**Background**

Semiconductor packaging lines must strip organic films from leadframes, packages and wafers before bonding or moulding. Small lines with mixed work need a compact, floor-standing microwave plasma cleaner that one operator loads in batches.

**Goals**

- Take one 200 mm wafer, or loose work within a 300 mm circle, up to 200 mm high and 5 kg.
- Clean a wafer evenly, within 15% of the mean removal.
- Load from the front, standing, with the loading surface 900 to 1200 mm above the floor and the work clear of the machine.
- Reach 10 Pa within 60 s, and finish a batch within 10 minutes.
- Let the operator see the plasma.
- Let the vacuum pump be changed with a pallet truck while the rest stays in place.

**Constraints**

- 30 machines a year, at a manufacturing cost under 45,000 euros each.
- Pass a doorway 900 mm wide and 2100 mm high, ready to run; at most 1200 mm long and 450 kg.
- Supply: 400 V three-phase with neutral, fused at 16 A. No cooling water. Room air is 22 °C.
- Process gases: oxygen, argon and hydrogen at 1 to 2 bar on 1/4 inch tube, up to 500 sccm each, with room for a fourth. Oxygen and hydrogen must never flow together.
- Also on site: nitrogen at 2 bar, on 6 mm hose and on 1/4 inch tube; compressed air at 5 to 6 bar on 6 mm hose; a KF40 exhaust line; and an extraction duct for 50 mm hose.
- Hydrogen in the exhaust stays under 2%, half its flammable limit.
- Microwaves at 2.45 GHz; leakage under 50 W/m² at 50 mm from any surface.
- Someone may lean on the open loading side with 400 N. Nothing may tip or break.

---

**What the brief loads the machine with**

1. **Vacuum sets the structure.** A door seal about 424 mm square carries 0.101 N/mm² × 424² = 18 kN. The operator's 400 N is small beside it, but acts on a long lever when the machine is open.
2. **The 16 A fuse sets the power.** The pump takes 4.8 A and the microwave supply 8.5 A. They share one phase: 13.3 A. That allows a 1200 W magnetron and a 2.2 kW pump.

**A chamber round a turning load**

3. **The work turns.** A still shelf would keep the microwave field's pattern on the wafer. A 350 mm turntable averages it round each circle; differences between centre and edge remain. It has a wafer pocket 201 mm across and 0.5 mm deep, and a 2 mm rim for loose work.
4. **The room is 400 × 400 × 490 mm.** The table clears each side wall by 25 mm, and 289 mm stay free between it and the gas ring's screws.
5. **The chamber is welded from plates.** A solid block of 440 × 510 × 450 mm would weigh about 270 kg, most of it chips. Side and back plates are 20 mm of aluminium 5083; floor, ceiling and flange are 25 mm. A side wall sees 0.376 × 0.101 × (400/20)² = 15 MPa. Sealing face, window seat and guide seats are cut after welding, because welding moves them.

**Bringing the work out to the operator**

6. **The door is a drawer.** A hinged door 514 mm wide would sweep that much floor and leave the operator reaching 420 mm into the chamber. The drawer travels 420 mm: 245 mm to the table's axis plus its 175 mm radius. The table's rear edge then stands level with the chamber's face.
7. **Two hollow rods, 40 × 28 mm, run in four ball bushes.** Front and rear bushes are 109 mm apart. Leaning on the door cover's right edge puts 400 × 680/109 × 1.04 = 2.6 kN on the right front bush. The loaded drawer adds an estimated 1.1 kN. The bush is ordered for 5.7 kN at rest.
8. **The vacuum closes the door.** The latch holds it 1.1 mm off the flange, with both gaskets just touching. Pumping draws it onto metal, where the 5.33 mm O-ring in its 4.1 mm groove is squeezed 23%. A latch that did this by hand would need far more force.
9. **The table's motor stays outside the vacuum.** It sits behind the door cover and drives through two lip seals and a 2:1 bevel pair. Its 60 rpm allow 30 at the table; 25 is the working speed. A closed case under the tray keeps gear dust from the work.

**Letting microwaves in, and keeping them in**

10. **The wave enters from above.** It passes a slot of 30 × 80 mm and a quartz window, so the plasma burns over the work. The quartz is 15 mm thick: 1.19 × 0.101 × (69.5/15)² = 2.6 MPa from the atmosphere. It rests on PTFE under a silicone pad and touches no metal.
11. **Tuning follows the guide wavelength, 173 mm in WR340.** The sliding short sits half of that, 87 mm, behind the slot. Three stubs stand a quarter apart, 43 mm. An isolator protects the magnetron.
12. **Large openings are screened.** A mesh gasket surrounds the door's O-ring. The 92 mm viewport has a sheet with 2 mm holes at 4 mm pitch.

**Pumping fast at this price**

13. **An oil-sealed vane pump of 65 m³/h is chosen over a dry pump.** The cost aim decides this. Inert oil allows oxygen. At 18 l/s the chamber needs 78/18 × ln(101,000/10) = 40 s to 10 Pa without pipe losses; about 50 s is expected.
14. **The port is ISO-K63, with an air-opened, spring-closed angle valve.** Its 25 mm stroke exceeds the 16 mm at which the gap equals a 63 mm port. If air fails, it shuts.

**Three gases, one of them hydrogen**

15. **The gas lines lie in an exhausted steel box.** It has places for three process gases, a purge and a spare. A changeover relay feeds either oxygen or hydrogen. Twelve 1.5 mm jets spread the gas under the ceiling.
16. **Nitrogen ballast thins the exhaust.** 0.5 l/min of hydrogen in 35 l/min of nitrogen is 1.4%. Below 30 l/min a flow contact stops the process gas.

**Shedding heat without water**

17. **Air does all the cooling.** The magnetron has a closed duct, the window its own blower, and each chamber side wall a finned cooler with a fan. Two filter fans pass 880 m³/h through the cabinet; 4.9 kW warms that by 17 K.

**A frame that lets the pump out**

18. **Posts of 80 mm and rails of 45 mm are bolted together.** A welded frame would need a fixture and machining, which 30 a year do not repay.
19. **The pump rides on plastic slides out of the left side.** With its tray it weighs about 88 kg, so 88 × 9.81 × 0.2 = 173 N draws it onto a pallet truck.

**How thirty a year are made**

- Frame: sawn aluminium 6063 profile, drilled and tapped. Slot nuts take up position.
- Panels, brackets and boxes: laser-cut and folded sheet, 1.5 to 2 mm, with one inside radius equal to the thickness on nearly all bends. No tooling.
- Chamber plates, door plate and tray frame: milled aluminium, hard anodised, with contact lands left bare.
- Shafts, noses and stubs: turned.
- Gas-wetted tube, manifold and feed: stainless steel 316L.
- Bought: pump, magnetron and its supply, isolator, flow controllers, gas valves, gauges, bushes, bearings, gears, seals, castors and controls.

**Order of assembly**

1. Lower frame, castors, feet, floor and middle frame.
2. Pump on its sledge, pushed in from the left; exhaust line, inlet line and angle valve.
3. Chamber with window, gas ring, guides and coolers, lowered in.
4. Gas box, gas tube and gauges.
5. Waveguide and magnetron; electrics and service plate; top rails.
6. Front panel on its pivots.
7. Drawer, built on the bench and slid in, then its stops.
8. Wiring, roof, rear panel, side panels.

**Check against the brief**

- Work size: met; 342 mm inside the rim, 289 mm high. The table is laid out for 5 kg: at the edge of the 300 mm circle that puts 49 × 150/18 = 0.41 kN on a table bearing, where a 6001 bears roughly 2 kN at rest.
- Evenness: to be tested.
- Loading: met from beside the open drawer, as its door stands in front of the work; table top at 1072 mm on castors, 1082 mm on its feet, level with the chamber's face when out.
- 10 Pa in 60 s: to be tested; about 50 s expected. 1.3 Pa would take about 70 s, the price of this pump.
- Batch within 10 minutes: to be tested.
- View of the plasma: met, through a 92 mm opening behind a sheet that is 23% open.
- Pump change: met by layout, once the left panel and the pump's inlet bellows, exhaust elbow, hoses, cable and lock screws are off; the pull is to be tested.
- Cost: not costed, so the 45,000 euros are not shown to be kept; a priced parts list with labour, for 30 a year, is still to be drawn up. The vane pump, bolted frame, hand-moved drawer and tool-free sheet parts serve it.
- Doorway and length: met; 807 mm deep over handle and gas inlets, 1050 mm long and 2020 mm high. With castors swung outwards it is about 830 mm deep and 1110 mm long.
- Mass: specified at 400 kg, which is what the parts add up to. That meets 450 kg; to be weighed.
- 16 A: met, 13.3 A in running.
- No water: met. Chamber temperature is to be tested: about 59 °C is expected without pauses, and the thermostat trips at 60 °C. Warmer cabinet air would stop the generator: the 59 °C assumes air 11 K above the room, and at the full 17 K it would be about 65 °C. So before release the wall coolers must be enlarged, or the controller must set pauses; 2 minutes in 7 bring the 59 °C down to about 52 °C.
- Gas lines and site connections: met, with one spare line; a flow controller in it would need another analogue module. Oxygen and hydrogen are kept apart by relay.
- Hydrogen: met; 1.4% at the 35 l/min setting, and 1.6% at the 30 l/min where the contact stops the gas.
- Leakage: to be tested.
- Leaning: missed on castors; to be tested on its feet. On castors, one rated for 150 kg would carry about 220 kg, or the left side's whole 250 kg where an uneven floor lifts the one behind it, and could break, so before release all four must give way to a type rated for at least 300 kg each. That type has still to be chosen: if it is taller, swings wider or needs a thicker thread than M12, castor plates and feet must be changed to suit. The model still has the 150 kg castors, with their plates and feet. The worst bush carries about 3.7 kN against 5.7 kN, and tipping should need about 1150 N at the handle.

Other weak spots: the angle valve's closing force is estimated at 690 N where its O-ring needs 620 N. Its spring has a fatigue safety of only 1.37. A spring 8% weak would use up the closing margin, so the force must be worked out with the tolerances of spring and bellows; if it can fall under 620 N, a larger spring is needed, in a cylinder to suit. The tray's heel, arms and beam are reamed together, so they can only be replaced as a set.

design.py (build123d, millimetres) builds the pieces and their assembly, and ends with product, the parts list, where each made piece names the folder of its shop programs. Its other words: bodies: what moves as one, the first standing still; joins: how the copies of a body hold; joints: a tree, each at 0 in the pose drawn; after: joints that move first; holds_by: the pair that keeps a setting, or hand, or load; stops: copies that meet at the end of a range; couples: gears, screws, belts and cables; springs: their two ends; order: each copy with the way it comes from, and how far; show: about six seconds of the product at work; comes_out: pulls right out; carries: the load of its use; yearly: how many are made in a year; spec: the ratings, loads, sizes and flows of such a product; drives: what moves each axis; tools: tool points with their payload; harnesses: wires and cables with their ends, holds and runs, cut to length; tolerances: datums, sizes and fits that matter, by piece. Part 1 of 10:

FILE: design.py
"""Microwave plasma cleaner, 76 litres, with a drawer door and a turntable."""

import math
from contextlib import contextmanager

from build123d import *


O, X, Y, Z = Vector(0, 0, 0), Vector(1, 0, 0), Vector(0, 1, 0), Vector(0, 0, 1)
SIDES = (-1, 1)
PITCH = {3: 0.5, 4: 0.7, 5: 0.8, 6: 1, 8: 1.25, 10: 1.5, 12: 1.75, 16: 2}
CLEAR = {3: 3.4, 4: 4.5, 5: 5.5, 6: 6.6, 8: 9}
COUNTERBORE = {3: 6.5, 4: 8, 5: 10, 6: 11, 8: 15}
PANEL_HOLE = {12: 12.3, 16: 16.3, 20: 20.3, 22: 22.3, 25: 25.3}
CLINCH = {3: (4.2, 6.3, 1.5), 4: (5.4, 7.9, 2), 5: (6.4, 8.7, 2)}  # self-clinching nuts: the hole in the sheet, the body across and high
RIVET_NUT, RIVET_NUT_HEAD, RIVET_NUT_NECK = (6, 10), (9, 1), (4.7, 5.5)  # M4: each across and long
LARGE_WASHER = (5.3, 15, 1.2)  # ISO 7093
LEAD_IN, STUD_FLANGE = 0.5, 6
DOWEL, DOWEL_LONG, DOWEL_DEEP = 5, 16, 11  # ISO 2338 m6, in holes reamed H7

# ---- Sizes: frame. The origin lies on the floor under the middle of the frame's front.
WIDTH, HEIGHT = 1050, 2020
SHEET = 1.5  # all panels; the inside bend radius is the same
EDGE_BREAK, SHORT_EDGE = 0.3, 40  # on cut edges that a hand meets
ROOF_LAP, ROOF_SKIRT, ROOF_SPACER = 2, 28.5, 10
FRAME_X, FRAME_TOP = WIDTH / 2 - ROOF_LAP, 1575
FRAME_Y = 656
CENTRE_Y = FRAME_Y / 2
CASTOR_H, CASTOR_WHEEL, CASTOR_WIDE, CASTOR_TRAIL, CASTOR_OUT = 88, 75, 54, 19, 7
CASTOR_TURNS = {(-1, -1): 65, (1, -1): -55, (-1, 1): -60, (1, 1): -120}  # the way each one trails
CORNER_PLATE, CORNER_LEG, TOP_CORNER_LEG, CORNER_NUT = 8, 118, 90, 65
CASTOR_PLATE = 12
BASE_Z = CASTOR_H + CASTOR_PLATE
POST, POST_R = 80, 10
POST_WALL, POST_HOLLOW, POST_PORTS, POST_PORT, POST_THREAD, POST_ACCESS = 2.5, 51, 62, 5, 16, 16
POST_X, BAY_X, BAY_Y = FRAME_X - POST / 2, FRAME_X - POST, CENTRE_Y - POST
RAIL = 45
RAIL_CORE, RAIL_THREAD, RAIL_CELL, RAIL_CELLS = 6.8, 24, 9, 32.4
SLOT, SLOT_LIP, SLOT_ROOM, SLOT_FLOOR, SLOT_DEEP = 8.2, 4.5, (20, 10), 15.6, 12.2  # slot 8
SLOT_NUT, SLOT_NUT_RIB, SLOT_NUT_END, SLOT_NUT_BALL = (22, 13.5, 6.4), (7.8, 1.2), 8, 3.5
TWIN_NUT = 22  # between the threads of a twin nut
DECK_Z = BASE_Z + RAIL
BASE_AXIS, MID_AXIS, TOP_AXIS = BASE_Z + RAIL / 2, (BASE_Z + FRAME_TOP) / 2, FRAME_TOP - RAIL / 2
MID_TOP = MID_AXIS + RAIL / 2
MID_INSET = 12.5  # middle rails behind the posts' axes
MID_Y = CENTRE_Y - POST / 2 - MID_INSET
FOOT_LEG, FOOT_BASE, FOOT_LIFT = 102, 62, 40
FOOT_X = POST_X - FOOT_LEG
FOOT_ROOM, FOOT_THREAD, FOOT_JACK = 19, (30, 110), 10  # the feet lift the castors so far off the floor

# ---- Sizes: panels and what stands in them, as (x, z)
PANEL_SET, PANEL_GAP, PANEL_TOP = 2, 2, 1562
PANEL_RETURN, PANEL_SILL = 20, 32
PANEL_SCREW_X = 299
PANEL_SCREW_Y, PEG_HOLE, SWITCH_SHAFT_HOLE, SILL_SCREW_X = 150, 11.5, 12, 415
PANEL_TILT, PANEL_LIFT = 3, 15  # a side panel's top tilts out from under the roof, and then its sill lifts off two pegs
CATCH = (34, 28, 14)  # the magnet that keeps it upright once its screws are out
GRIP, GRIP_APART, GRIP_Z = (90, 30, 20), 240, 1000
PIVOT, PIVOT_BLOCK, FRONT_TILT = Vector(0, 13.5, DECK_Z + 13), (30, 28, 19), 10  # the front tilts out about two pins over its sill
RETURN_X = BAY_X - PANEL_GAP - SHEET
PIVOT_X = RETURN_X - 0.3 - PIVOT_BLOCK[0] / 2
FRONT_STAY, FRONT_STAY_THICK, FRONT_STAY_LAP = 25, 2, 12  # wide; thick; how far it passes under the middle rail and hooks behind it
SCREEN_AT, SCREEN = (307, 1339), (214, 160)
SCREEN_STUDS = (200, 216)
STOP_AT, STOP_COLLAR, STOP_HEAD, STOP_TRAVEL = (175, 1495), 92, 40, 5
SWITCH_AT, SWITCH_PLATE, SWITCH_KNOB, SWITCH_HOLES = (310, 985), 66, 64, 48
USB_AT = [(243, 1194), (269, 1194)]
LEVER_AT, LEVER_ROSE, LEVER_LONG = (371, 1194), 39, 66
KEEPER_Y, KEEPER_LEGS, KEEPER_WIDE, KEEPER_THICK, KEEPER_SCREWS = 26, (30, 43), 44, 2, (45, 24)
PANEL_CAM, DOOR_CAM, CAM_WIDE, CAM_THICK, CAM_SQUARE, CAM_LEAD = 45, 25, 20, 4, 8.1, 1.5
CAM_SHOULDER, CAM_TIP = 6, 10  # the taper clears the right guide rod
TOWER_AT, TOWER_D, TOWER_TUBE = (377, 495), 75, 25  # (x, y)
TOWER_CAP, TOWER_LAMP, TOWER_BASE = 20, 41, 66
TOWER_HOLES, TOWER_WAY, TUNER_HOLE, ROOF_SWITCH_X = 38, 17, 11, 210
ROOF_Z = FRAME_TOP + CORNER_PLATE + ROOF_SPACER + SHEET
FAN_X, FAN_Z, OUTLET_X, OUTLET_Z, FAN_CUT = (120, -220), 340, (250, -220), 1370, 292  # in the rear panel
FAN_FRAME, FAN_D, FAN_DEEP, FAN_TERMINALS = 320, 250, 150, (136, 95)  # its terminals: above the axis, and behind the panel
FLOOR_LAP = 8

# ---- Sizes: chamber and drawer, from the middle of the chamber's sealing face
DATUM = Vector(-155, -15, 1175)
ROOM, ROOM_DEEP = 400, 490
WALL, SLAB = 20, 25  # sides and back; floor, ceiling, flange and door
WELD_BEVEL = 6
HALF = ROOM / 2
OUT_X, OUT_Y, OUT_Z = HALF + WALL, ROOM_DEEP + WALL, HALF + SLAB
FLANGE_X, FLANGE_TOP, DOOR_LOW = 257, 250, -294
FLANGE_LOW = -245
DOOR_SEAL, DOOR_SEAL_R, DOOR_CORD = 424, 30, 5.33
MESH, MESH_R, MESH_CORD = 452, 44, 4.8
GROOVE = {2: (2.6, 1.5), 3: (3.9, 2.3), 4: (5.2, 3.05), 4.8: (6.2, 3.6), 5.33: (6.6, 4.1)}  # cord: groove width and depth
DOVETAIL = {4: (6.8, 7), 4.8: (8.3, 9), 5.33: (9.3, 10)}  # cord: the floor's width, and the hole where the cutter enters
DOVETAIL_ANGLE = 60
COVER_X, COVER_Z, COVER_Y, COVER_DEEP, COVER_R = (-277, 252), (-291, 257), -85, 30, 5
COVER_BACK = COVER_Y + SHEET
SPACER_D, SPACER_LONG = 20, -SLAB - COVER_BACK
SPACER_THREAD, STUD_RELIEF = 15, (9, 2)
COVER_STUDS = [(s * 235, 220) for s in SIDES] + [(-150, -273)]  # (x, z)
VIEW_D, VIEW_CIRCLE = 97, 138
VIEW_HOLE, VIEW_GLASS, VIEW_THICK, VIEW_SEAL, VIEW_RING, VIEW_RING_LONG = 92, 116, 10, 100, 156, 32
BEZEL_LONG = SPACER_LONG - VIEW_RING_LONG
SCREEN_THICK, SCREEN_HOLES, SCREEN_GASKET, SCREEN_PLAY, FILTER_THICK = 1.5, (2, 4), 103, 0.25, 3
HANDLE_AT, HANDLE_SPAN, HANDLE_OUT, HANDLE_BAR, HANDLE_R = (58, -256), 222, 42, (12, 22, 5), 24
HANDLE_FEET = [(HANDLE_AT[0] + s * HANDLE_SPAN / 2, HANDLE_AT[1]) for s in SIDES]
SPACERS = COVER_STUDS + HANDLE_FEET  # the handle bears on the door plate through two of them
KNOB_AT, KNOB_ROSE, KNOB_BAR = (208, -256), 62, (54, 22)
CAM_Y, STRIKE, STRIKE_HIGH, STRIKE_SCREWS = 7, (-58, 8), 22, 40  # the strike's screws lie left of the knob
STRIKE_BLOCK, STRIKE_NOSE, STRIKE_RAMP, STRIKE_SET = (56, 14), 18, (14.5, 0.8), 1  # the ramp: wide and high; its slots set it so far each way
DOOR_AJAR = 1.1  # the latch holds the door so far off the flange, on its O-ring and mesh gasket; the vacuum draws it home
THRUST_SEAT = (27, 2)  # in the door, for the bearing that takes the cam's pull
KNOB_COLLAR = (22, 12)  # DIN 705
INTERLOCK, INTERLOCK_HOLES = (30, 13), 18  # coded switch and its magnet, in the top right corners
NOTCH_R = 6.5  # the corner of their notches
SENSOR_AT = (241, 20)
ROD_X, ROD_Z, ROD_NECK = 232, -275, (30, 17)
ROD_D, ROD_HOLLOW, ROD_BORE, ROD_THREAD, TRAVEL = 40, 28, 12, 20, 420  # hollow shaft 40 x 28
ROD_SOCKET, ROD_PITCH, ROD_RELIEF, NOSE_FLATS = (30, 24), 2, (27, 4), 36  # M30 x 2 in both its ends
BUSH_Y, BUSH_D, BUSH_LONG, BUSH_SPAN, BUSH_GROOVE, CLIP_THICK = (66, 175), 62, 80, 60.3, 59, 2  # ball bush 40 x 62 x 80, ISO 10285
GUIDE_X, GUIDE_LOW, GUIDE_LONG, GUIDE_SCREW_X, GUIDE_SCREWS, GUIDE_GRIP = (157, 270), -312, 56, 189, 30, 42.5
GUIDE_SEAT, GUIDE_SEAT_X, GUIDE_SEAT_Y, GUIDE_SEAT_R = 1.5, (GUIDE_X[0], OUT_X + 10), (SLAB + 7, 210), 4  # the blocks' seats in the floor
GUIDE_TOP = GUIDE_SEAT - OUT_Z
BUFFER, STOP_D, STOP_WASHER, STOP_SCREW_HEAD, STOP_PINS = 8, 58, 2, 5, (5, 46)  # holes for a pin spanner: across and apart
ROD_Y = (SLAB, BUSH_Y[1] + BUSH_LONG / 2 + TRAVEL + BUFFER)
ROD_ENDS = (-SLAB - 12, ROD_Y[1] + STOP_WASHER + STOP_SCREW_HEAD)
BEARER_X, STAND_Y, STAND_LONG, STAND_WALL = 130, (125, 465), 60, 6
STAND_HIGH = DATUM.Z - OUT_Z - MID_TOP
EYES = [(s * 170, y, OUT_Z) for s in SIDES for y in (70, 465)]
SIDE_PORT_Y, SIDE_PORT_Z, SIDE_PORT_OUT, SIDE_PORT_SEAT, SIDE_PORT_COLLAR = (125, 245, 345, 435), 125, 35, 24, (32, 8)
COOLER, COOLER_AT, COOLER_SCREWS = (360, 176, 6), (250, 95), (160, 162)  # a finned cooler on each side wall, low on the right and high on the left
WALL_FAN, WALL_FAN_DEEP, WALL_FAN_HOLES = 120, 38, 105
FINS, FIN_PITCH, FIN, HOOD_LIP = 22, WALL_FAN_HOLES / 16, (1.8, 45), 12

# ---- Sizes: thrust ball bearing 51101, ISO 104
THRUST_BORE = 12  # bore of the shaft washer
THRUST_OD = 26  # outside diameter of the housing washer
THRUST_H = 9  # height
THRUST_HB = 13  # bore of the housing washer, clear of the shaft
THRUST_R = 0.3  # smallest corner radius of the washers
THRUST_BALL = 4.762  # ball diameter
THRUST_N = 11  # balls

# ---- Sizes: tray, turntable and drive
TABLE_Y, TABLE_Z, TABLE_D, TABLE_THICK, TABLE_SCREWS = ROOM_DEEP / 2, -109, 350, 6, 36
WAFER, WAFER_THICK, POCKET, POCKET_DEEP = 200, 0.725, 201, 0.5  # wafer pocket 200
TABLE_RIM, WAND_SLOT, WAND_REACH, WAND_R = (4, 2), (30, 3.5), 30, 10  # each wide and high; the slots end so far from the axis
TABLE_VENT, TABLE_VENTS, TABLE_SUNK = 18, {90: 8, 155: 12, 245: 20, 305: 24}, (9, 0.8)  # circle: holes on it
SPINDLE_D, SPINDLE_HEAD, SPINDLE_PILOT = 16, (50, 8), 4
DRIVE_Z, SHAFT, SPINDLE_THREAD = -140, 12, 12
ARM_X, ARM_THICK, ARM_LOW, ARM_TOP, ARM_LONG, ARM_TIP = 150, 8, -193, -123, 425, 20
HEEL, HEEL_SUNK, HEEL_SCREWS = 20, 8.5, [(s * 110, z) for s in SIDES for z in (-180, -136)]
BEAM_Y, BEAM_TOP, BEAM_WINDOW, BEAM_WINDOW_X = (185, 275), -165, (70, 55), 88
ARM_SCREWS = [(HEEL / 2, -173), (HEEL / 2, -143), (210, -179), (250, -179)]  # (y, z): two in the heel, two in the beam
ARM_DOWELS = [(HEEL / 2, -185), (HEEL / 2, -131), (195, -179), (265, -179)]
TRAY, TRAY_THICK, TRAY_SCREW_Y = (380, 420), 3, (45, 230, 405)
TRAY_VENT, TRAY_VENT_X, TRAY_VENT_Y = 16, range(45, ARM_X, 27), range(40, ARM_LONG, 30)
PEDESTAL_Y, PEDESTAL, PEDESTAL_SCREWS, PEDESTAL_BORE, BUSH_FLANGE = 199, (50, 16, 37), 34, 16, (20, 1.5)
BEARING_D, BEARING_WIDE, BEARING_RING = 28, 8, 17.1  # 6001
BEARING_SEAT = BEARING_D - 0.02  # N7
BEARING_APART, BEARING_SHOULDER, BEARING_SCREWS = 10, 24, 35
SEAT_DEEP = 2 * BEARING_WIDE + BEARING_APART
MODULE, PINION_TEETH, WHEEL_TEETH, TOOTH_WIDE, PINION_BACK, PINION_BORE = 1.5, 15, 30, 8, 36, 8
WHEEL_BACK = DRIVE_Z - BEAM_TOP
CASE_WIDE, CASE_Y, CASE_HIGH, CASE_SCREWS, CASE_GRIP = 86, (-59, 30), 41, (73, -20), 12  # the gear case, from the spindle; its screws: apart, and y
CASE_ROOM, CASE_ROOM_Y, CASE_ROOM_HIGH, CASE_R, CASE_SLOT = 60, (-55, 26), 38.5, 5.5, (SHAFT + 1, WHEEL_BACK + (SHAFT + 1) / 2)
HOUSING_NOSE, CONTACT = (24, 4), (15.2, 2.2)  # the nose and the contact spring's room: across and long
HOUSING_D, HOUSING_OUT, HOUSING_SPIGOT, HOUSING_SEAL, HOUSING_SCREWS = 76, 18, 36, 42, (28, 56)
MOTOR_PLATE, MOTOR_PLATE_X, MOTOR_PLATE_WIDE, MOTOR_HOLES = 4, (-44, 24), 70, [(x, s * 15) for x in (-35, 13) for s in SIDES]
MOTOR_Y = -SLAB - HOUSING_OUT - MOTOR_PLATE
COLLAR_Z, SET_SCREW_AT, HUB_SCREW = (2, 14), 8, 5  # from the motor's face; from a gear's back
COLLAR_D, SHAFT_SOCKET, SHAFT_LEAD, FLAT, LIP_SEAL = 22, (8.05, 14), 1.5, 6, (22, 7)
SEAL_BORE_DEEP = 2 + 2 * LIP_SEAL[1]

# ---- Sizes: window and waveguide, from the window's axis on the ceiling's top
WINDOW_HOLE, WINDOW_D, WINDOW_THICK, WINDOW_SEAL, CUSHION = 130, 160, 15, 140, 1
WINDOW_SEAT, WINDOW_LAND, WINDOW_CUSHION, WINDOW_PAD, WINDOW_SQUEEZE = (WINDOW_D + 1, 1), 150, 0.5, 2, 0.4  # the quartz lies between PTFE and silicone, and touches no metal
WINDOW_Z = WINDOW_CUSHION - WINDOW_SEAT[1]
WINDOW_ROOM = WINDOW_Z + WINDOW_THICK + WINDOW_PAD - WINDOW_SQUEEZE
WINDOW_FLANGE, WINDOW_FLANGE_THICK, WINDOW_CIRCLE = 210, 30, 186
WINDOW_FLATS, WINDOW_AIR, WINDOW_AIR_X, WINDOW_AIR_Z = 202, 6, range(-24, 25, 8), 20  # air holes five diameters long pass no microwaves
SCROLL_AT, SCROLL_D, SCROLL_HIGH, SCROLL_HOLES, SCROLL_EAR = Vector(18, 50, 0), 95, 33, 112, 4  # the window's blower, from its outlet
IRIS, SADDLE, SADDLE_SCREWS, PAD = (30, 80), (150, 130), (130, 112), 8
GUIDE_A, GUIDE_B, GUIDE_WALL = 86.36, 43.18, 2.03  # WR340
GUIDE_WIDE, GUIDE_HIGH = GUIDE_A + 2 * GUIDE_WALL, GUIDE_B + 2 * GUIDE_WALL
GUIDE_FLANGE = (138.2, 95.3, 10)  # CPR340
GUIDE_HOLES = [(s * 59.7, t * 17.05) for s in SIDES for t in SIDES] + [(k * 34.1, t * 38.1) for k in (-1, 0, 1) for t in SIDES]
SHORT_X, SHORT_LONG, SHORT_TRAVEL, SHORT_CAP, SHORT_ROD, SHORT_PLAY = -87, 30, 25, 20, 10, 0.06  # half a guide wavelength behind the iris
APPLICATOR_X = (SHORT_X - SHORT_LONG - SHORT_TRAVEL, 325)
TUNER_X, TUNER, STUB_X, STUB_D, STUB_DIP, COUPLER_X, COUPLER_D, COUPLER_HOLES = (95, 280), (32, 12), (112, 155, 198), 16, 10, 252, 12, 36
STUB_HEAD, STUB_SLOT, STUB_BRAKE = (24, 10), (2, 3), (18, 1)  # the brake: its body, and what its pin stands out when fitted
GUARD_ROOM, GUARD_TOP, GUARD_HOLE, GUARD_FUNNEL, GUARD_GRIP = (26, STUB_HEAD[1] + 2 * STUB_DIP), 8, 8, 2, 26
ISOLATOR, LAUNCHER, LAUNCHER_CAP, ANTENNA_BACK, ANTENNA_HOLE = 150, 125, 8, 19, 30
STAY_WIDE, STAY_THICK, STAY_EDGE, STAY_SCREWS = 56, 2, 12, 36
MAGNETRON, MAGNETRON_HOLES, MAGNETRON_EAR, MAGNETRON_PAD = (95, 80, 70), (114, 35), 2, 130
PAD_LUGS = [Vector(39, 31, PAD), Vector(57, 31, PAD), Vector(-57, 33, 0)]  # the anode's return and the two earth leads
DUCT_OUT, DUCT_LOW, DUCT_SCREWS, BLOWER, BLOWER_DEEP, BLOWER_HOLES = 60, MAGNETRON[2] / 2, (-33, 40), 60, 38, 50

# ---- Sizes: vacuum line
KF = {16: (30, 17.2, 20, 16), 40: (55, 41.2, 44.5, 40)}  # outside, recess, tube, bore
ISO_K = (95, 70, 76, 68)  # ISO-K63
CLAW_GROOVE = [(90, 12), (90, 10), (80, 10), (80, 12)]
WEB = 3.9  # centring rings, face to face
CLAMP_SCREW, CLAW_SCREW, CLAW_HIGH = 12.5, 7.5, 21  # the screws lie so far outside the flange's rim
VALVE_LEG, REDUCER, ELBOW_LEG, HOSE, MIST_FILTER = 88, 50, 65, 100, 150
PUMP_HIGH, PUMP_INLET, PUMP_EXHAUST, PUMP_FEET, MOUNT, MOUNT_STUDS = 385, -270, -170, (375, 175), 30, (13, 20)
PUMP_RETURN, PUMP_BALLAST, MIST_FILTER_D, MIST_DRAIN = Vector(-110, 70, 324), Vector(-230, 70, 324), 100, Vector(0, 60, 26)  # the mouths of their hose fittings
RUNNER, RUNNER_X, RUNNER_STOP, RUNNER_PLAY = (30, 12), (-509, 155), (20, 44, 5), 0.5  # the pump's sledge; the stop: its stem, its head across and high
SLIDE, SLIDE_X, SLIDE_FLOOR, SLIDE_SCREWS = (40, 10), (-485, RUNNER_X[1]), 4.5, 570
RUNNER_Z = DECK_Z + SHEET + SLIDE_FLOOR
PUMP_AT = Vector(DATUM.X - VALVE_LEG - REDUCER - ELBOW_LEG - 2 * WEB - PUMP_INLET, CENTRE_Y, RUNNER_Z + RUNNER[1] + SHEET + MOUNT)
FORELINE_Z = PUMP_AT.Z + PUMP_HIGH + HOSE + ELBOW_LEG + 2 * WEB
PORT_Y, PORT_SEAT, PORT_SCREEN, PORT_SCREEN_SCREWS = CENTRE_Y - DATUM.Y, 84, 124, 110
PORT_SCREEN_THICK, PORT_SCREEN_HOLES = 2, (6, 8)  # across, pitch
PORT_NECK, PORT_SPIGOT, PORT_COLLAR = 18, (72, 3), (89, 10)
PORT_LONG = DATUM.Z - OUT_Z - (FORELINE_Z + VALVE_LEG + WEB)
DRIP_TRAY, DRIP_TRAY_X = (620, 280, 25), -75  # it lies under the oil box and the stages

# ---- Sizes: angle valve, downward from the face that meets the chamber's port
VALVE, VALVE_ROOM, VALVE_PORT, VALVE_SEAT, VALVE_STROKE = 100, 84, 63, 50, 25
VALVE_SEAL, VALVE_SCREWS, VALVE_THREAD, VALVE_VENT = 88, 82, 35, 4
SPIGOT, SPIGOT_PLAY = 4, 0.1
POPPET_D, POPPET_THICK, POPPET_SEAL, POPPET_HUB, POPPET_THREAD = 81, 10, 67, (24, 27), 16
BELLOWS_D, BELLOWS_BORE, BELLOWS_LIP, BELLOWS_FREE, BELLOWS_FOLDS, BELLOWS_PLY = 59, 39, 3, 70, 35, 0.13
BONNET, BONNET_VENT_R, BONNET_AIR_R, AIR_THREAD, AIR_FITTING = 24, 15, 30, 6, 18
STEM_D, STEM_PLAY, STEM_THREAD, STEM_STUDS, STEM_RELIEF, STEM_BUSH = 16, 0.04, 10, (14, 24), (7.7, 3), (22, 20)
STEM_SEAL = (1.6, 2.6)  # the room of an O-ring of 2 round a shaft: deep, long
SEAL_LEAD = (1.2, 2)  # the cone that leads an O-ring in: across, long
CYLINDER_D, CYLINDER_BORE, SPRING_ROOM, VALVE_CAP = 98, 80, 64, 8
PISTON_LONG, PISTON_WEB, PISTON_GAP, PISTON_PLAY = 18, 10, 2, 0.4
PISTON_SEAL, PISTON_RING = (75, 4.5, 4), (76, 12.5, 5.7)  # grooves: root, middle, width
SPRING_D, SPRING_WIRE, SPRING_COILS, SPRING_FREE, SPRING_FITTED = 60, 7, 6, 128, 95
BONNET_Z = VALVE_LEG + VALVE / 2
BELLOWS_Z = (VALVE_SEAT + POPPET_THICK + BELLOWS_LIP, BONNET_Z - SPIGOT - BELLOWS_LIP)
STEM_Z, CYLINDER_Z = VALVE_SEAT + POPPET_HUB[1], BONNET_Z + BONNET
PISTON_Z = CYLINDER_Z + SPIGOT + PISTON_GAP
SPRING_Z = (PISTON_Z + PISTON_WEB, PISTON_Z + PISTON_WEB + SPRING_FITTED)
VALVE_CAP_Z = SPRING_Z[1] + SPIGOT

# ---- Sizes: gas box
GAS_X, GAS_Y, GAS_Z, GAS_DEEP = 230, (70, 642), (MID_TOP, 1200), 200
GAS_PLATE_Y, GAS_PLATE_Z, GAS_PLATE = (78, 590), (875, 1160), 6
GAS_STUDS = [(y, z) for y in (140, 535) for z in (887, 1148)]
GAS_BOX_SCREW_Y, LID_SCREW_Y, LID_LIP = (150, 500), (160, 470), 20
LID_Y, BOX_STRIP = (GAS_Y[0], 560), 90  # the lid passes between the posts; a strip closes the rest
GAS_INLET_HOLE, GAS_TUBE_HOLE, EXHAUST_SWITCH_AT = 15, 24, Vector(385, 295, MID_TOP)
INLET_FLATS, INLET_NUT, INLET_SHIM, RETAINER = 19.05, 4.5, 1, (34, 4)
LID_VENT, LID_VENTS = 12, [Vector(0, y, 890) for y in range(100, 220, 20)]  # the extraction's air enters in the corner far from the spigot
GAS_VENT_AT, GAS_VENT_D, GAS_VENT_LONG, GAS_WINDOW = (360, 1130), 50, 18, ((233, 400), (890, 1175))
LINE_Z = (920, 970, 1020, 1070, 1120)  # three process gases, purge, spare
FLOW_AXIS, SEAL_THREAD, SEAL_PITCH, SEAL_DEEP, GAS_BORE = 12.7, 14.29, 1.411, 12.7, 4.6  # face seal 1/4
SEAL_NOSE, SEAL_BEAD = (12.2, 4.8), 0.4
UNION, GAS_FILTER, GAS_VALVE, MFC, GAS_STUB, GLAND, MANIFOLD = 18, 127, 70, 124, 27.5, 28, 25
MFC_HOLES, VALVE_HOLES, MANIFOLD_Z, MANIFOLD_SCREW_Z = (69, 18), (20, 18), (880, 1155), (892, 1095)
MANIFOLD_BORE, MANIFOLD_DEEP = 6, MANIFOLD_Z[1] - LINE_Z[0] + 3
GAS_FOOT, GAS_FOOT_WIDE, GAS_FLOAT, MFC_FOOT_HOLES, VALVE_FOOT_HOLES = 3, 48, 3, (116, 36), (20, 36)  # each part slides on its foot so far each way
LINE_X = GAS_X + SHEET + GAS_PLATE + GAS_FOOT + FLOW_AXIS
RING_D, RING_BORE, RING_THICK, RING_SCREWS = 306, 246, 10, 292  # gas ring under the ceiling
RING_R, RING_CHANNEL, RING_JET, FEED_HOLE = 135, (8, 6), 1.5, 4.5
FEED_Y = DATUM.Y + TABLE_Y - RING_R
OUTLET_VALVE_Y = FEED_Y + MANIFOLD / 2 + GAS_STUB + UNION + GAS_VALVE / 2
MFC_Y = OUTLET_VALVE_Y + (GAS_VALVE + MFC) / 2 + UNION
INLET_VALVE_Y = 2 * MFC_Y - OUTLET_VALVE_Y
FILTER_Y = INLET_VALVE_Y + (GAS_VALVE + GAS_FILTER) / 2 + UNION
BULKHEAD_Y = FILTER_Y + GAS_FILTER / 2 + UNION
FEED_HIGH, FEED_SEAL, FEED_HEXAGON, FEED_CORNERS, FEED_STUD, FEED_NOSE, FEED_RELIEF = 34, 14, 22, 24, (10, 15), 16, 3
GAS_TUBE, GAS_TUBE_WALL, GAS_TUBE_R, GAS_TUBE_Z = 6.35, 0.9, 20, 1510

# ---- Sizes: electrics and services
PLATE_X, PLATE_Y, PLATE_THICK = 320, (95, 565), 2
PLATE_SCREW_Y, PLATE_FOOT = (130, 530), 40
DIN_ROWS = [(348, 505, 390), (385, 315, 350)]  # middle y, z, length
DIN_HIGH, DEVICE_GAP = 7.5, 0.2  # top-hat rail 35 x 7.5
DUCT, DUCT_SLOT, DUCT_PITCH, DUCT_LONG, DUCT_SHORT, DUCT_START = (40, 80), 12, 25, 400, 300, 150
DUCTS = {600: DUCT_LONG, 410: DUCT_LONG, 220: DUCT_SHORT}  # z: length
RISER_AT, RISER = (125, 410), 420
SUPPLY_AT, SUPPLY, SUPPLY_HOLES, SUPPLY_LIFT = (350, 630), (316, 190, 100), (340, 124), 6
MAINS_FILTER_AT, MAINS_FILTER, MAINS_FILTER_HOLES, MAINS_FILTER_POLES = (178, 315), (60, 105, 65), (40, 124), (12, 45)
BOARD_AT, BOARD, BOARD_LIFT, STANDOFF_D = (350, 695), (420, 90, 1.6), 10, 5.4
BOARD_HOLES = [(x, s * 27) for x in (-188, -94, 0, 94, 188) for s in SIDES]
PLATE_EARTHS, RETURN_EARTH = [(125, 670), (125, 725)], (335, 785)  # (y, z): on its face, and on its back
SERVICE_X, SERVICE_Z, SERVICE_Y, SERVICE_DEEP = (-360, 60), (560, MID_AXIS - RAIL / 2), 586, 65
SERVICE_SCREW_X = (-320, 20)
EXHAUST_AT, EXHAUST_SCREWS = (PUMP_AT.X + PUMP_EXHAUST, PUMP_AT.Z + PUMP_HIGH + WEB + ELBOW_LEG), 115
EXHAUST_FLANGE, EXHAUST_THICK = 128, 16
AIR_AT, BALLAST_AT, DATA_AT, MAINS_AT = (-180, 610), (-336, 584), [(-120, 610), (-70, 610)], (10, 610)
REGULATOR_AT, PILOT_AT, AIR_HOLES = (-170, 740), (-30, 740), 28
METER_AT, METER, METER_PORTS, METER_PORT, METER_HOLES = (-296, 764), (88, 30, 30), 60, (12, 18), 32  # the ballast nitrogen's flow meter

# ---- Sizes: cable ways
TIE_MOUNT, SOCKET_OUT, RING_LUG, LUG_BARREL, EARTH_FLANGE = (20, 5), 10, 1, (6, 20), (14, 2)
EARTH_PLATE, SPRING_WASHER = (6.4, 22, 3), (14, 1.5)  # under a lug on a rail, and over it (DIN 6796); the plate's teeth are left off
GROMMET, LOOM_Z, POWER_Z, POWER_Y = 40, 780, 242, (480, 532)  # holes in the mounting plate
RUNG_Z, RUNG_PITCH, RUNG, RUNGS, MAST = 885, 110, 16, ("low", "middle", "high"), ("mast 1", "mast 2", "mast 3")  # the ladder on the gas box's back
LADDER_Y, MAST_Y, LADDER_OUT, LADDER_STILE = (112, 525), 452, 10, 12
LADDER_WAYS = {"data": (140, RUNGS[:2]), "front": (191, RUNGS), "microwave": (243, RUNGS), "high voltage": (320, RUNGS), "earth": (362, RUNGS), "gauges": (404, RUNGS),
               "cooler": (436, RUNGS[:2]), "tower": (472, MAST), "panels": (496, RUNGS + MAST)}
TIE_HOLE, TIE_BRIDGE = 5, 12
PLATE_TIES = {"X1": (455, 380, Z), "X2": (487, 380, Z), "X3": (520, 380, Z), "X4": (550, 380, Z),  # y, z and the cable's way, on the mounting plate's back
              "edge": (550, 628, Z), "rear": (480, 742, Y), "centre": (348, 742, Y), "front": (216, 742, Y)}
PANEL_SWITCH_Y, PANEL_SWITCH, PANEL_SWITCH_HIGH = 530, (-48, 14), 30
GAS_GLANDS = [(340, 243), (340, 363), (388, 378)]  # (x, y), in the gas box's floor
HEADS, HEAD_SOCKET = {"Vent valve": (38, 85), "Light sensor": (28, 75), "Vacuum switch": (40, 90), "Capacitance gauge": (55, 115)}, 18  # across and long; from the end
COMPUTER, COMPUTER_SOCKETS = (250, 196, 45), {"USB 1": -72, "USB 2": -50, "LAN": -20, "COM": 5, "power": 60}
STOP_POLES, SWITCH_POLES = (12, 22), (16, 29, 38)
SUPPLY_SOCKETS = {"mains": Vector(-90, -SUPPLY[1] / 2, 35), "high voltage": Vector(30, SUPPLY[1] / 2 + 14, 90), "control": Vector(-130, 50, SUPPLY_LIFT + SUPPLY[2] + 6)}
TROUGH_X, TROUGH, TROUGH_WALLS, TROUGH_TIE_Y = 128, (30, 35), (85, 440), 400
EARTH_STUDS = {"front": (150, 700), "service": (-330, 730), "gas": (560, 950), "Side panel": (-178, 700), "Rear panel": (-380, 700), "roof": (-200, 500)}  # along the sheet, and z or y
FRONT_EARTHS, REAR_EARTHS = {"front": 220, "plate": 360}, {"service": -382}  # x, under the middle rails
CHAMBER_EARTH_X, GAS_EARTH_X, LAUNCHER_EARTH_X, ROOF_EARTH_OFF, PANEL_EARTH_OFF = 20, 180, 390, 60, 110
CROSS_BOND_X, TOP_BOND_X = -195, -425  # the leads from rail to rail
CABLE_ARM, CABLE_ARM_LONG, CABLE_ARM_LOW, CABLE_ARM_SHELF, TABLE_CABLE = STOP_WASHER, 28, 17, 22, 5.2

# ---- The interface board's plugs and the net on each pin
FIELD_PLUGS = {  # along its upper edge, from the front
    "J1": "STOP_A0 STOP_A1 STOP_B0 STOP_B1 GUARD_A0 GUARD_A1 GUARD_B0 GUARD_B1 +24V_FIELD GND DOOR +24V_PC GND TUBE_COOL COIL_A SCREEN",
    "J2": "VENT GND PHOTO GND REFLECTED GND VACUUM TUBE_COOL +24V_FANS GND +24V_GUARD VACUUM GENERATOR_B COIL_B SCREEN",
    "J3": "GAS1 GND GAS2 GND GAS3 GND GAS4 GND GAS5 GND VACUUM EXTRACTED",
    "J4": "+24V_FIELD GND SET1 FLOW1 GND +24V_FIELD GND SET2 FLOW2 GND +24V_FIELD GND SET3 FLOW3 GND SCREEN",
    "J5": "+24V_FIELD GND PRESSURE GND +24V_FANS GND RED AMBER GREEN GND PILOT GND +24V_FIELD AIR SCREEN",
    "J6": "GUARD_A1 GUARD_A2 GUARD_B1 GUARD_B2 GUARD_A2 GUARD_A3 GUARD_B2 GUARD_B3 GUARD_A3 GUARD_A4 GUARD_B3 GUARD_B4",
    "J7": "MOTOR_A MOTOR_B +5V GND TRACK_A TRACK_B POWER_SET POWER GND HV_ON HV_FAULT GND SCREEN",
}
CABINET_PLUGS = {  # along its lower edge
    "J8": "+24V GND SCREEN +24V_STOP",
    "J9": "+24V_PLC GND STOP_A0 STOP_A1 STOP_B0 STOP_B1 +24V_PLC GND GUARD_A0 GUARD_A4 GUARD_B0 GUARD_B4",
    "J10": "+24V_PLC GND FLOW1 FLOW2 FLOW3 PRESSURE SET1 SET2 +24V_PLC GND LIGHT REFLECTED POWER WARMTH SET3 POWER_SET",
    "J11": "+24V_RUN GND VENT PILOT CALL1 CALL2 CALL3 GAS4 CALL5 +24V_GUARD GENERATOR_B COIL_A COIL_B",
    "J12": "+24V_PLC GND DOOR AIR COUNT_A COUNT_B HV_FAULT RED AMBER GREEN FORWARD REVERSE HV_ON +24V_GUARD VACUUM GAS_PERMIT",
}
CABINET_PLUG_X = (-168, -125, -57, 23, 123)
END_PLUGS = {"J13": "+24V_WALLS GND +24V_WALLS GND GAS_PERMIT EXTRACTED"}  # on its rear end
NETS = {ref: pins.split() for ref, pins in {**FIELD_PLUGS, **CABINET_PLUGS, **END_PLUGS}.items()}


# ---- Features

def spot(at, way=Z, across=None):
    """A place whose z lies along way and whose x lies along across."""
    way = Vector(way)
    return Location(Plane(Vector(at), x_dir=across if across is not None else Y if abs(way.X) > 0.9 else X, z_dir=way))


def about(origin):
    """Lets a piece's features be given where they lie in the machine."""
    return Locations(-Vector(origin))


def circle_of(count, d, at=(0, 0, 0), way=Z, start=0):
    turns = [math.radians(start + 360 * k / count) for k in range(count)]
    return [(spot(at, way) * Pos(d / 2 * math.cos(a), d / 2 * math.sin(a))).position for a in turns]


def corners_of(size, at=(0, 0, 0), way=Z):
    return [(spot(at, way) * Pos(s * size[0] / 2, t * size[1] / 2)).position for s in SIDES for t in SIDES]


def pair_of(apart, at, along):
    return [Vector(at) + along * (s * apart / 2) for s in SIDES]


def span(middle, size):
    return middle - size / 2, middle + size / 2


def mean(ends):
    return (ends[0] + ends[1]) / 2


def extent(ends):
    return abs(ends[1] - ends[0])


def xz(at, y):
    return Vector(at[0], y, at[1])


def block(xs, ys, zs, mode=Mode.ADD, r=0, along=Axis.Z):
    """A box between limits; a single number is a centred size. r rounds the edges along one axis."""
    limits = [v if isinstance(v, tuple) else span(0, v) for v in (xs, ys, zs)]
    with BuildPart(mode=Mode.PRIVATE) as box:
        with Locations(tuple(map(mean, limits))):
            Box(*map(extent, limits))
        if r:
            fillet(box.edges().filter_by(along), r)
    add(box.part, mode=mode)


def pocket(xs, ys, zs, r=0, along=Axis.Z):
    block(xs, ys, zs, Mode.SUBTRACT, r, along)


def boss(d, at, way, long, mode=Mode.ADD):
    with Locations(*[spot(p, way) for p in (at if isinstance(at, list) else [at])]):
        Cylinder(d / 2, long, align=(Align.CENTER, Align.CENTER, Align.MIN), mode=mode)


def holes(d, at, way, deep):
    boss(d, at, way, deep, Mode.SUBTRACT)


def disc(d, z0, z1, mode=Mode.ADD):
    boss(d, (0, 0, min(z0, z1)), Z, abs(z1 - z0), mode)


def bore(d, z0, z1):
    disc(d, z0, z1, Mode.SUBTRACT)


def turned(profile, at=O, way=Z, mode=Mode.ADD):
    """Revolves a profile of (diameter, z)."""
    with BuildPart(mode=Mode.PRIVATE) as body:
        with BuildSketch(Plane.XZ):
            Polygon(*[(d / 2, z) for d, z in profile], align=None)
        revolve(axis=Axis.Z)
    with Locations(*[spot(p, way) for p in (at if isinstance(at, list) else [at])]):
        add(body.part, mode=mode)


def drilled(d, at, way, deep):
    """Blind holes that end in the drill's point."""
    turned([(0, 0), (d, 0), (d, deep), (0, deep + 0.3 * d)], at, way, Mode.SUBTRACT)


def tapped(m, at, way, deep):
    """Blind tapped holes; the drill goes three pitches further."""
    core, end = round(m - PITCH[m] + 0.01, 1), deep + 3 * PITCH[m]
    turned([(0, 0), (m, 0), (m, deep), (core, deep), (core, end), (0, end + 0.3 * core)], at, way, Mode.SUBTRACT)


def countersunk(m, at, way, deep):
    head = 2.24 * m
    turned([(0, 0), (head, 0), (CLEAR[m], (head - CLEAR[m]) / 2), (CLEAR[m], deep), (0, deep)], at, way, Mode.SUBTRACT)


def counterbored(m, at, way, deep, sunk):
    holes(CLEAR[m], at, way, deep)
    holes(COUNTERBORE[m], at, way, sunk)


def slots(m, at, way, deep, along, play):
    """Slots in which a screw can be set so far each way."""
    with BuildPart(mode=Mode.PRIVATE) as body:
        with BuildSketch():
            SlotCenterToCenter(2 * play, CLEAR[m])
        extrude(amount=deep)
    with Locations(*[spot(q, way, along) for q in at]):
        add(body.part, mode=Mode.SUBTRACT)


def stud_holes(at, way, deep):
    """Holes over M4 weld studs, with room for their flanges."""
    holes(CLEAR[4], at, way, deep)
    holes(STUD_FLANGE, at, way, 1.1)


def lead_in(piece, d, size):
    """Chamfers the round edges of this diameter."""
    chamfer([edge for edge in piece.edges().filter_by(GeomType.CIRCLE) if abs(2 * edge.radius - d) < 0.001], size)


def break_edges(sheet, size):
    """Breaks a sheet's long cut edges on both faces. At screw holes and bend reliefs the break isn't drawn."""
    cut, skin = set(), set()
    for face in sheet.faces():
        narrow = 2 * face.area < SHEET * sum(edge.length for edge in face.edges())
        (cut if narrow else skin).update(face.edges())
    if size:
        chamfer([edge for edge in sheet.edges() if edge in cut and edge in skin and edge.length > SHORT_EDGE], size)


def hexagon(flats, at, way, long, mode=Mode.ADD):
    with BuildPart(mode=Mode.PRIVATE) as body:
        with BuildSketch():
            RegularPolygon(flats / 2, 6, major_radius=False)
        extrude(amount=long)
    with Locations(spot(at, way)):
        add(body.part, mode=mode)


def seal_groove(inside, cord, at, way):
    """The face groove of an O-ring."""
    (wide, deep), d = GROOVE[cord], inside + cord
    turned([(d - wide, 0), (d + wide, 0), (d + wide, deep), (d - wide, deep)], at, way, Mode.SUBTRACT)


def fold(at, out, up, long, high, t=SHEET, r=SHEET, ears=0, end_break=0):
    """A flange bent up by 90 degrees. at: the middle of the line where the bend leaves the sheet's outer face; ears widen the leg past the bend."""
    with BuildSketch(Plane(Vector(at), x_dir=out, z_dir=out.cross(up)), mode=Mode.PRIVATE) as bend:
        with Locations((0, r + t)):
            Circle(r + t)
            Circle(r, mode=Mode.SUBTRACT)
        Rectangle(r + t, r + t, align=Align.MIN, mode=Mode.INTERSECT)
    with BuildSketch(Plane(Vector(at), x_dir=out, z_dir=out.cross(up)), mode=Mode.PRIVATE) as leg:
        with Locations((r, r + t)):
            Rectangle(t, high - r - t, align=Align.MIN)
    extrude(bend.sketch, long / 2, both=True)
    with BuildPart(mode=Mode.PRIVATE) as flange:
        extrude(leg.sketch, long / 2 + ears, both=True)
        if end_break:
            chamfer(flange.edges().filter_by(Axis(O, up)), end_break)
    add(flange.part)


def tray(wide, long, high, up=Z, across=X, r_side=SHEET, end_break=0):
    """A sheet with four flanges and close corners; the middle of its outer face is the origin."""
    along, flat = up.cross(across), (wide - 2 * (r_side + SHEET), long - 4 * SHEET)
    with Locations(spot((0, 0, 0), up, across)):
        block(*flat, (0, SHEET))
    for s in SIDES:
        fold(across * (s * flat[0] / 2), across * s, up, flat[1], high, r=r_side, ears=2 * SHEET, end_break=end_break)
        fold(along * (s * flat[1] / 2), along * s, up, flat[0], high, ears=SHEET - 0.2 if r_side == SHEET else 0, end_break=end_break)


def kf_flange(size, at, way, long):
    """A KF flange with its face at a point, and its tube along way."""
    outside, recess, tube, inside = KF[size]
    back = 3 + (outside - tube) / 2 * math.tan(math.radians(15))
    turned([(inside, 2.5), (recess, 2.5), (recess, 0), (outside, 0), (outside, 3), (tube, back), (tube, long), (inside, long)], at, way)


def iso_flange(at, way, long):
    """An ISO-K63 flange with its claw groove."""
    outside, recess, tube, inside = ISO_K
    turned([(inside, 4.5), (recess, 4.5), (recess, 0), (outside, 0), (outside, 12), *CLAW_GROOVE, (tube, 12), (tube, long), (inside, long)], at, way)


def seal_nose(at, way, long):
    """A 1/4 male face-seal end, with its bead at a point."""
    (d, plain), bead = SEAL_NOSE, [(GAS_BORE, SEAL_BEAD), (6.6, SEAL_BEAD), (7.4, 0), (8.3, 0), (9.1, SEAL_BEAD)]
    turned([*bead, (d, SEAL_BEAD), (d, plain), (SEAL_THREAD, plain), (SEAL_THREAD, long), (GAS_BORE, long)], at, way)


# ---- Frame

POST_SCREWS = corners_of((POST_PORTS, POST_PORTS))


def post_section():
    with BuildSketch() as s:
        RectangleRounded(POST, POST, POST_R)
        for turn in (0, 90):  # the hollow leaves a screw port in each corner
            RectangleRounded(POST - 2 * POST_WALL, POST_HOLLOW, 2, rotation=turn, mode=Mode.SUBTRACT)
        with Locations(*POST_SCREWS):
            Circle(POST_PORT / 2, mode=Mode.SUBTRACT)
    return s.sketch


def post():
    long = FRAME_TOP - BASE_Z
    with BuildPart() as p:
        extrude(post_section(), long / 2, both=True)
        for s in SIDES:
            holes(6, [q + Z * (s * long / 2) for q in POST_SCREWS], Z * -s, POST_THREAD)
        holes(CLEAR[8], (0, MID_INSET, 0), X, POST)  # the middle rail's screw, and the way to it
        holes(POST_ACCESS, (0, MID_INSET, 0), -X, POST)
    return p.part


def make_post():
    return post()


def make_latch_post():
    """The right front post: it stands the other way up, and carries the keeper."""
    with BuildPart() as p:
        add(post())
        holes(RIVET_NUT[0], pair_of(KEEPER_SCREWS[1], (0, KEEPER_SCREWS[0] - POST / 2, MID_AXIS - LEVER_AT[1]), Z), X, POST)
    return p.part

def rail_section():
    """Profile 45 x 45 with three slots; the face toward +x is closed."""
    h = RAIL / 2
    with BuildSketch() as s:
        RectangleRounded(RAIL, RAIL, 2)
        Circle(RAIL_CORE / 2, mode=Mode.SUBTRACT)
        with GridLocations(RAIL_CELLS, RAIL_CELLS, 2, 2):
            RectangleRounded(RAIL_CELL, RAIL_CELL, 1, mode=Mode.SUBTRACT)
        side = [(h - SLOT_LIP, SLOT_ROOM[0] / 2), (h - SLOT_ROOM[1], SLOT_ROOM[0] / 2), (h - SLOT_DEEP, SLOT_FLOOR / 2)]
        with PolarLocations(0, 4):
            Polygon(*side, *[(u, -v) for u, v in side[::-1]], align=None, mode=Mode.SUBTRACT)
        with PolarLocations(h, 3, 90, 270):
            Rectangle(2 * SLOT_LIP + 1, SLOT, mode=Mode.SUBTRACT)
    return s.sketch


def rail(long, tapped_ends=False):
    with BuildPart() as p:
        extrude(rail_section(), long / 2, both=True)
        for s in SIDES if tapped_ends else ():
            holes(8, (0, 0, s * long / 2), Z * -s, RAIL_THREAD)
    return p.part


def make_base_rail():
    with BuildPart() as p:
        add(rail(2 * BAY_X))
        holes(FOOT_ROOM, pair_of(2 * FOOT_X, (0, -RAIL / 2, 0), Z), Y, RAIL)  # room for the feet's studs
    return p.part


def make_base_side_rail():
    mouths = pair_of(PUMP_FEET[1], (RAIL / 2, 0, 0), Z)
    with BuildPart() as p:
        add(rail(2 * BAY_Y))
        counterbored(8, mouths, -X, RAIL, SLOT_DEEP)
        turned([(0, 0), (COUNTERBORE[8] + 2 * EDGE_BREAK, 0), (COUNTERBORE[8], EDGE_BREAK), (0, EDGE_BREAK)], mouths, -X, Mode.SUBTRACT)
    return p.part


def make_pump_bearer():
    return rail(2 * (FRAME_X - RAIL), True)


BEARERS = [DATUM.X - BEARER_X, DATUM.X + BEARER_X, PLATE_X - RAIL / 2]


def make_middle_rail():
    with BuildPart() as p:
        add(rail(2 * BAY_X, True))
        holes(CLEAR[8], [(0, -RAIL / 2, x) for x in BEARERS], Y, RAIL)
        for s in SIDES:  # from both sides, so that it serves at the front and the rear
            holes(COUNTERBORE[8], [(0, s * RAIL / 2, x) for x in BEARERS], Y * -s, SLOT_DEEP)
    return p.part


def make_bearer():
    return rail(2 * MID_Y - RAIL, True)


def make_top_rail():
    return rail(2 * BAY_X)


def make_top_side_rail():
    return rail(2 * BAY_Y)


def corner_screws(inset):
    """Where a corner plate is screwed to its two rails, from the post's axis."""
    line = (RAIL - POST) / 2 + inset
    return pair_of(TWIN_NUT, (CORNER_NUT, line), X) + pair_of(TWIN_NUT, (line, CORNER_NUT), Y)


def corner_plate(leg, inset, thick):
    a, b = -POST / 2, RAIL - POST / 2 + inset
    with BuildPart() as p:
        with BuildSketch() as outline:
            Polygon((a, a), (leg, a), (leg, b), (b, leg), (a, leg), align=None)
            fillet(outline.vertices(), POST_R)
        extrude(amount=thick)
    return p.part


FOOT_HOLES = [(FOOT_LEG, (RAIL - POST) / 2, 0), ((RAIL - POST) / 2, FOOT_LEG, 0)]  # one in each leg, so that the plate serves any corner


def make_castor_plate():
    with BuildPart() as p:
        add(corner_plate(CORNER_LEG, 0, CASTOR_PLATE))
        countersunk(6, POST_SCREWS + corner_screws(0), Z, CASTOR_PLATE)
        holes(12, (-CASTOR_OUT, -CASTOR_OUT, 0), Z, CASTOR_PLATE)
        holes(16, FOOT_HOLES, Z, CASTOR_PLATE)
    return p.part


def make_corner_plate():
    with BuildPart() as p:
        add(corner_plate(TOP_CORNER_LEG, PANEL_SET + SHEET, CORNER_PLATE))
        countersunk(6, [q + Z * CORNER_PLATE for q in POST_SCREWS + corner_screws(PANEL_SET + SHEET)], -Z, CORNER_PLATE)
        bore(6, 0, CORNER_PLATE)
    return p.part


# ---- Panels

FRONT = Vector(0, PANEL_SET, DECK_Z + PANEL_GAP)
REAR = Vector(0, FRAME_Y - PANEL_SET, DECK_Z)


def panel(bay, screws_at, inward=Y, low=DECK_Z, sill=None):
    """A panel with two returns and a sill; the origin is the middle of its lower outer edge."""
    half, high, edge = bay - PANEL_GAP, PANEL_TOP - low, 2 * SHEET
    below_rail = FRAME_TOP - RAIL - low - 6
    through = (0, inward.Y * SHEET)
    with BuildPart() as p:
        block(2 * (half - edge), through, (edge, high))
        block(2 * half, through, (below_rail + SHEET, high))
        for s in SIDES:
            fold((s * (half - edge), 0, (below_rail + edge) / 2), X * s, inward, below_rail - edge, PANEL_RETURN)
            pocket(span(s * screws_at, CLEAR[5]), 4 * SHEET, (TOP_AXIS - low - CLEAR[5] / 2, high + 5), 2.7, Axis.Y)
            if sill:  # the face runs on beside a short sill
                block((s * (sill + SHEET), s * (half - edge - SHEET)), through, (0, edge))
        fold((0, 0, edge), -Z, inward, 2 * (sill or half - edge), PANEL_SILL)
        for s in SIDES if bay > FOOT_X else ():  # room for the feet's studs
            pocket(span(s * FOOT_X, FOOT_ROOM), span(inward.Y * PANEL_SILL, 2 * (PANEL_SILL + PANEL_SET + PANEL_GAP) - RAIL + FOOT_ROOM), (0, SHEET), 3)
    return p.part


def make_front_panel(edge_break=EDGE_BREAK):
    with BuildPart() as p:
        add(panel(BAY_X, PANEL_SCREW_X, low=FRONT.Z, sill=RETURN_X - PIVOT_BLOCK[0] - 3 * PANEL_GAP))
        with about(FRONT):
            pocket(span(DATUM.X, 2 * (FLANGE_X + PANEL_GAP)), 10, (DATUM.Z + FLANGE_LOW - PANEL_GAP, DATUM.Z + FLANGE_TOP + PANEL_GAP), 2, Axis.Y)
            pocket(span(SCREEN_AT[0], SCREEN[0]), 10, span(SCREEN_AT[1], SCREEN[1]), 1, Axis.Y)
            for xs, low, r in (*[(span(s * ROD_X, ROD_D + 6), ROD_Z - ROD_D / 2 - 3, ROD_D / 2) for s in SIDES],  # rods and strike pass as it tilts
                               (span(STRIKE_AT.X + STRIKE_NOSE / 2, STRIKE_BLOCK[0] + STRIKE_NOSE + 2 * PANEL_GAP), FLANGE_LOW - STRIKE_HIGH - 8, 2)):
                pocket(span(DATUM.X + mean(xs), extent(xs)), 10, (DATUM.Z + low, DATUM.Z), r, Axis.Y)
            holes(PANEL_HOLE[22], [xz(STOP_AT, 0), xz(LEVER_AT, 0)], Y, 5)  # IEC 60947-5-1 D22
            holes(PANEL_HOLE[16], [xz(q, 0) for q in USB_AT], Y, 5)
            holes(DOWEL + 0.3, PIVOT - X * BAY_X, X, 2 * BAY_X)
            holes(SWITCH_SHAFT_HOLE, xz(SWITCH_AT, 0), Y, 5)
            holes(CLEAR[4], corners_of((SWITCH_HOLES, SWITCH_HOLES), xz(SWITCH_AT, 0), Y), Y, 5)
        break_edges(p, edge_break)
    return p.part


def make_pivot_block():
    wide, long, high = PIVOT_BLOCK
    with BuildPart() as p:
        block(wide, long, (0, high))
        bore(CLEAR[6], 0, high)
        holes(DOWEL, PIVOT - (wide / 2, RAIL / 2, DECK_Z), X, wide)
    return p.part


def make_front_stay():
    """Its hook meets the back of the middle rail when the front has tilted out; the origin lies on the pivots' axis."""
    back, under = CENTRE_Y - MID_Y + RAIL / 2 - PIVOT.Y, MID_AXIS - RAIL / 2 - PIVOT.Z
    root, top = PANEL_SET + 4 * SHEET - PIVOT.Y, under - FRONT_STAY_LAP
    hook = [(back + FRONT_STAY, top - FRONT_STAY), (back + FRONT_STAY, under + FRONT_STAY_LAP), (back, under + FRONT_STAY_LAP), (back, top)]
    with BuildPart() as p:
        with BuildSketch(Plane.YZ):
            Polygon((root, top), (root, top - FRONT_STAY), *[Vector(q).rotate(Axis.Z, -FRONT_TILT) for q in hook], align=None)
            fillet(vertices(), 3)
        extrude(amount=-FRONT_STAY_THICK)
    return p.part


def make_side_panel():
    with BuildPart() as p:
        add(panel(BAY_Y, PANEL_SCREW_Y))
        holes(PEG_HOLE, pair_of(2 * PANEL_SCREW_Y, (0, RAIL / 2 - PANEL_SET, 0), X), Z, SHEET)  # over the pegs
        for x in span(0, PUMP_FEET[1]):  # round the pump's runners
            pocket(span(x, SLIDE[0]), (FRAME_X + RUNNER_X[0] - PANEL_SET - PANEL_GAP, 2 * PANEL_SILL), (0, SHEET), 3)
        for x in span(0, GRIP_APART):
            pocket(span(x, GRIP[0]), (0, SHEET), span(GRIP_Z - DECK_Z, GRIP[1]), 2, Axis.Y)
    return p.part
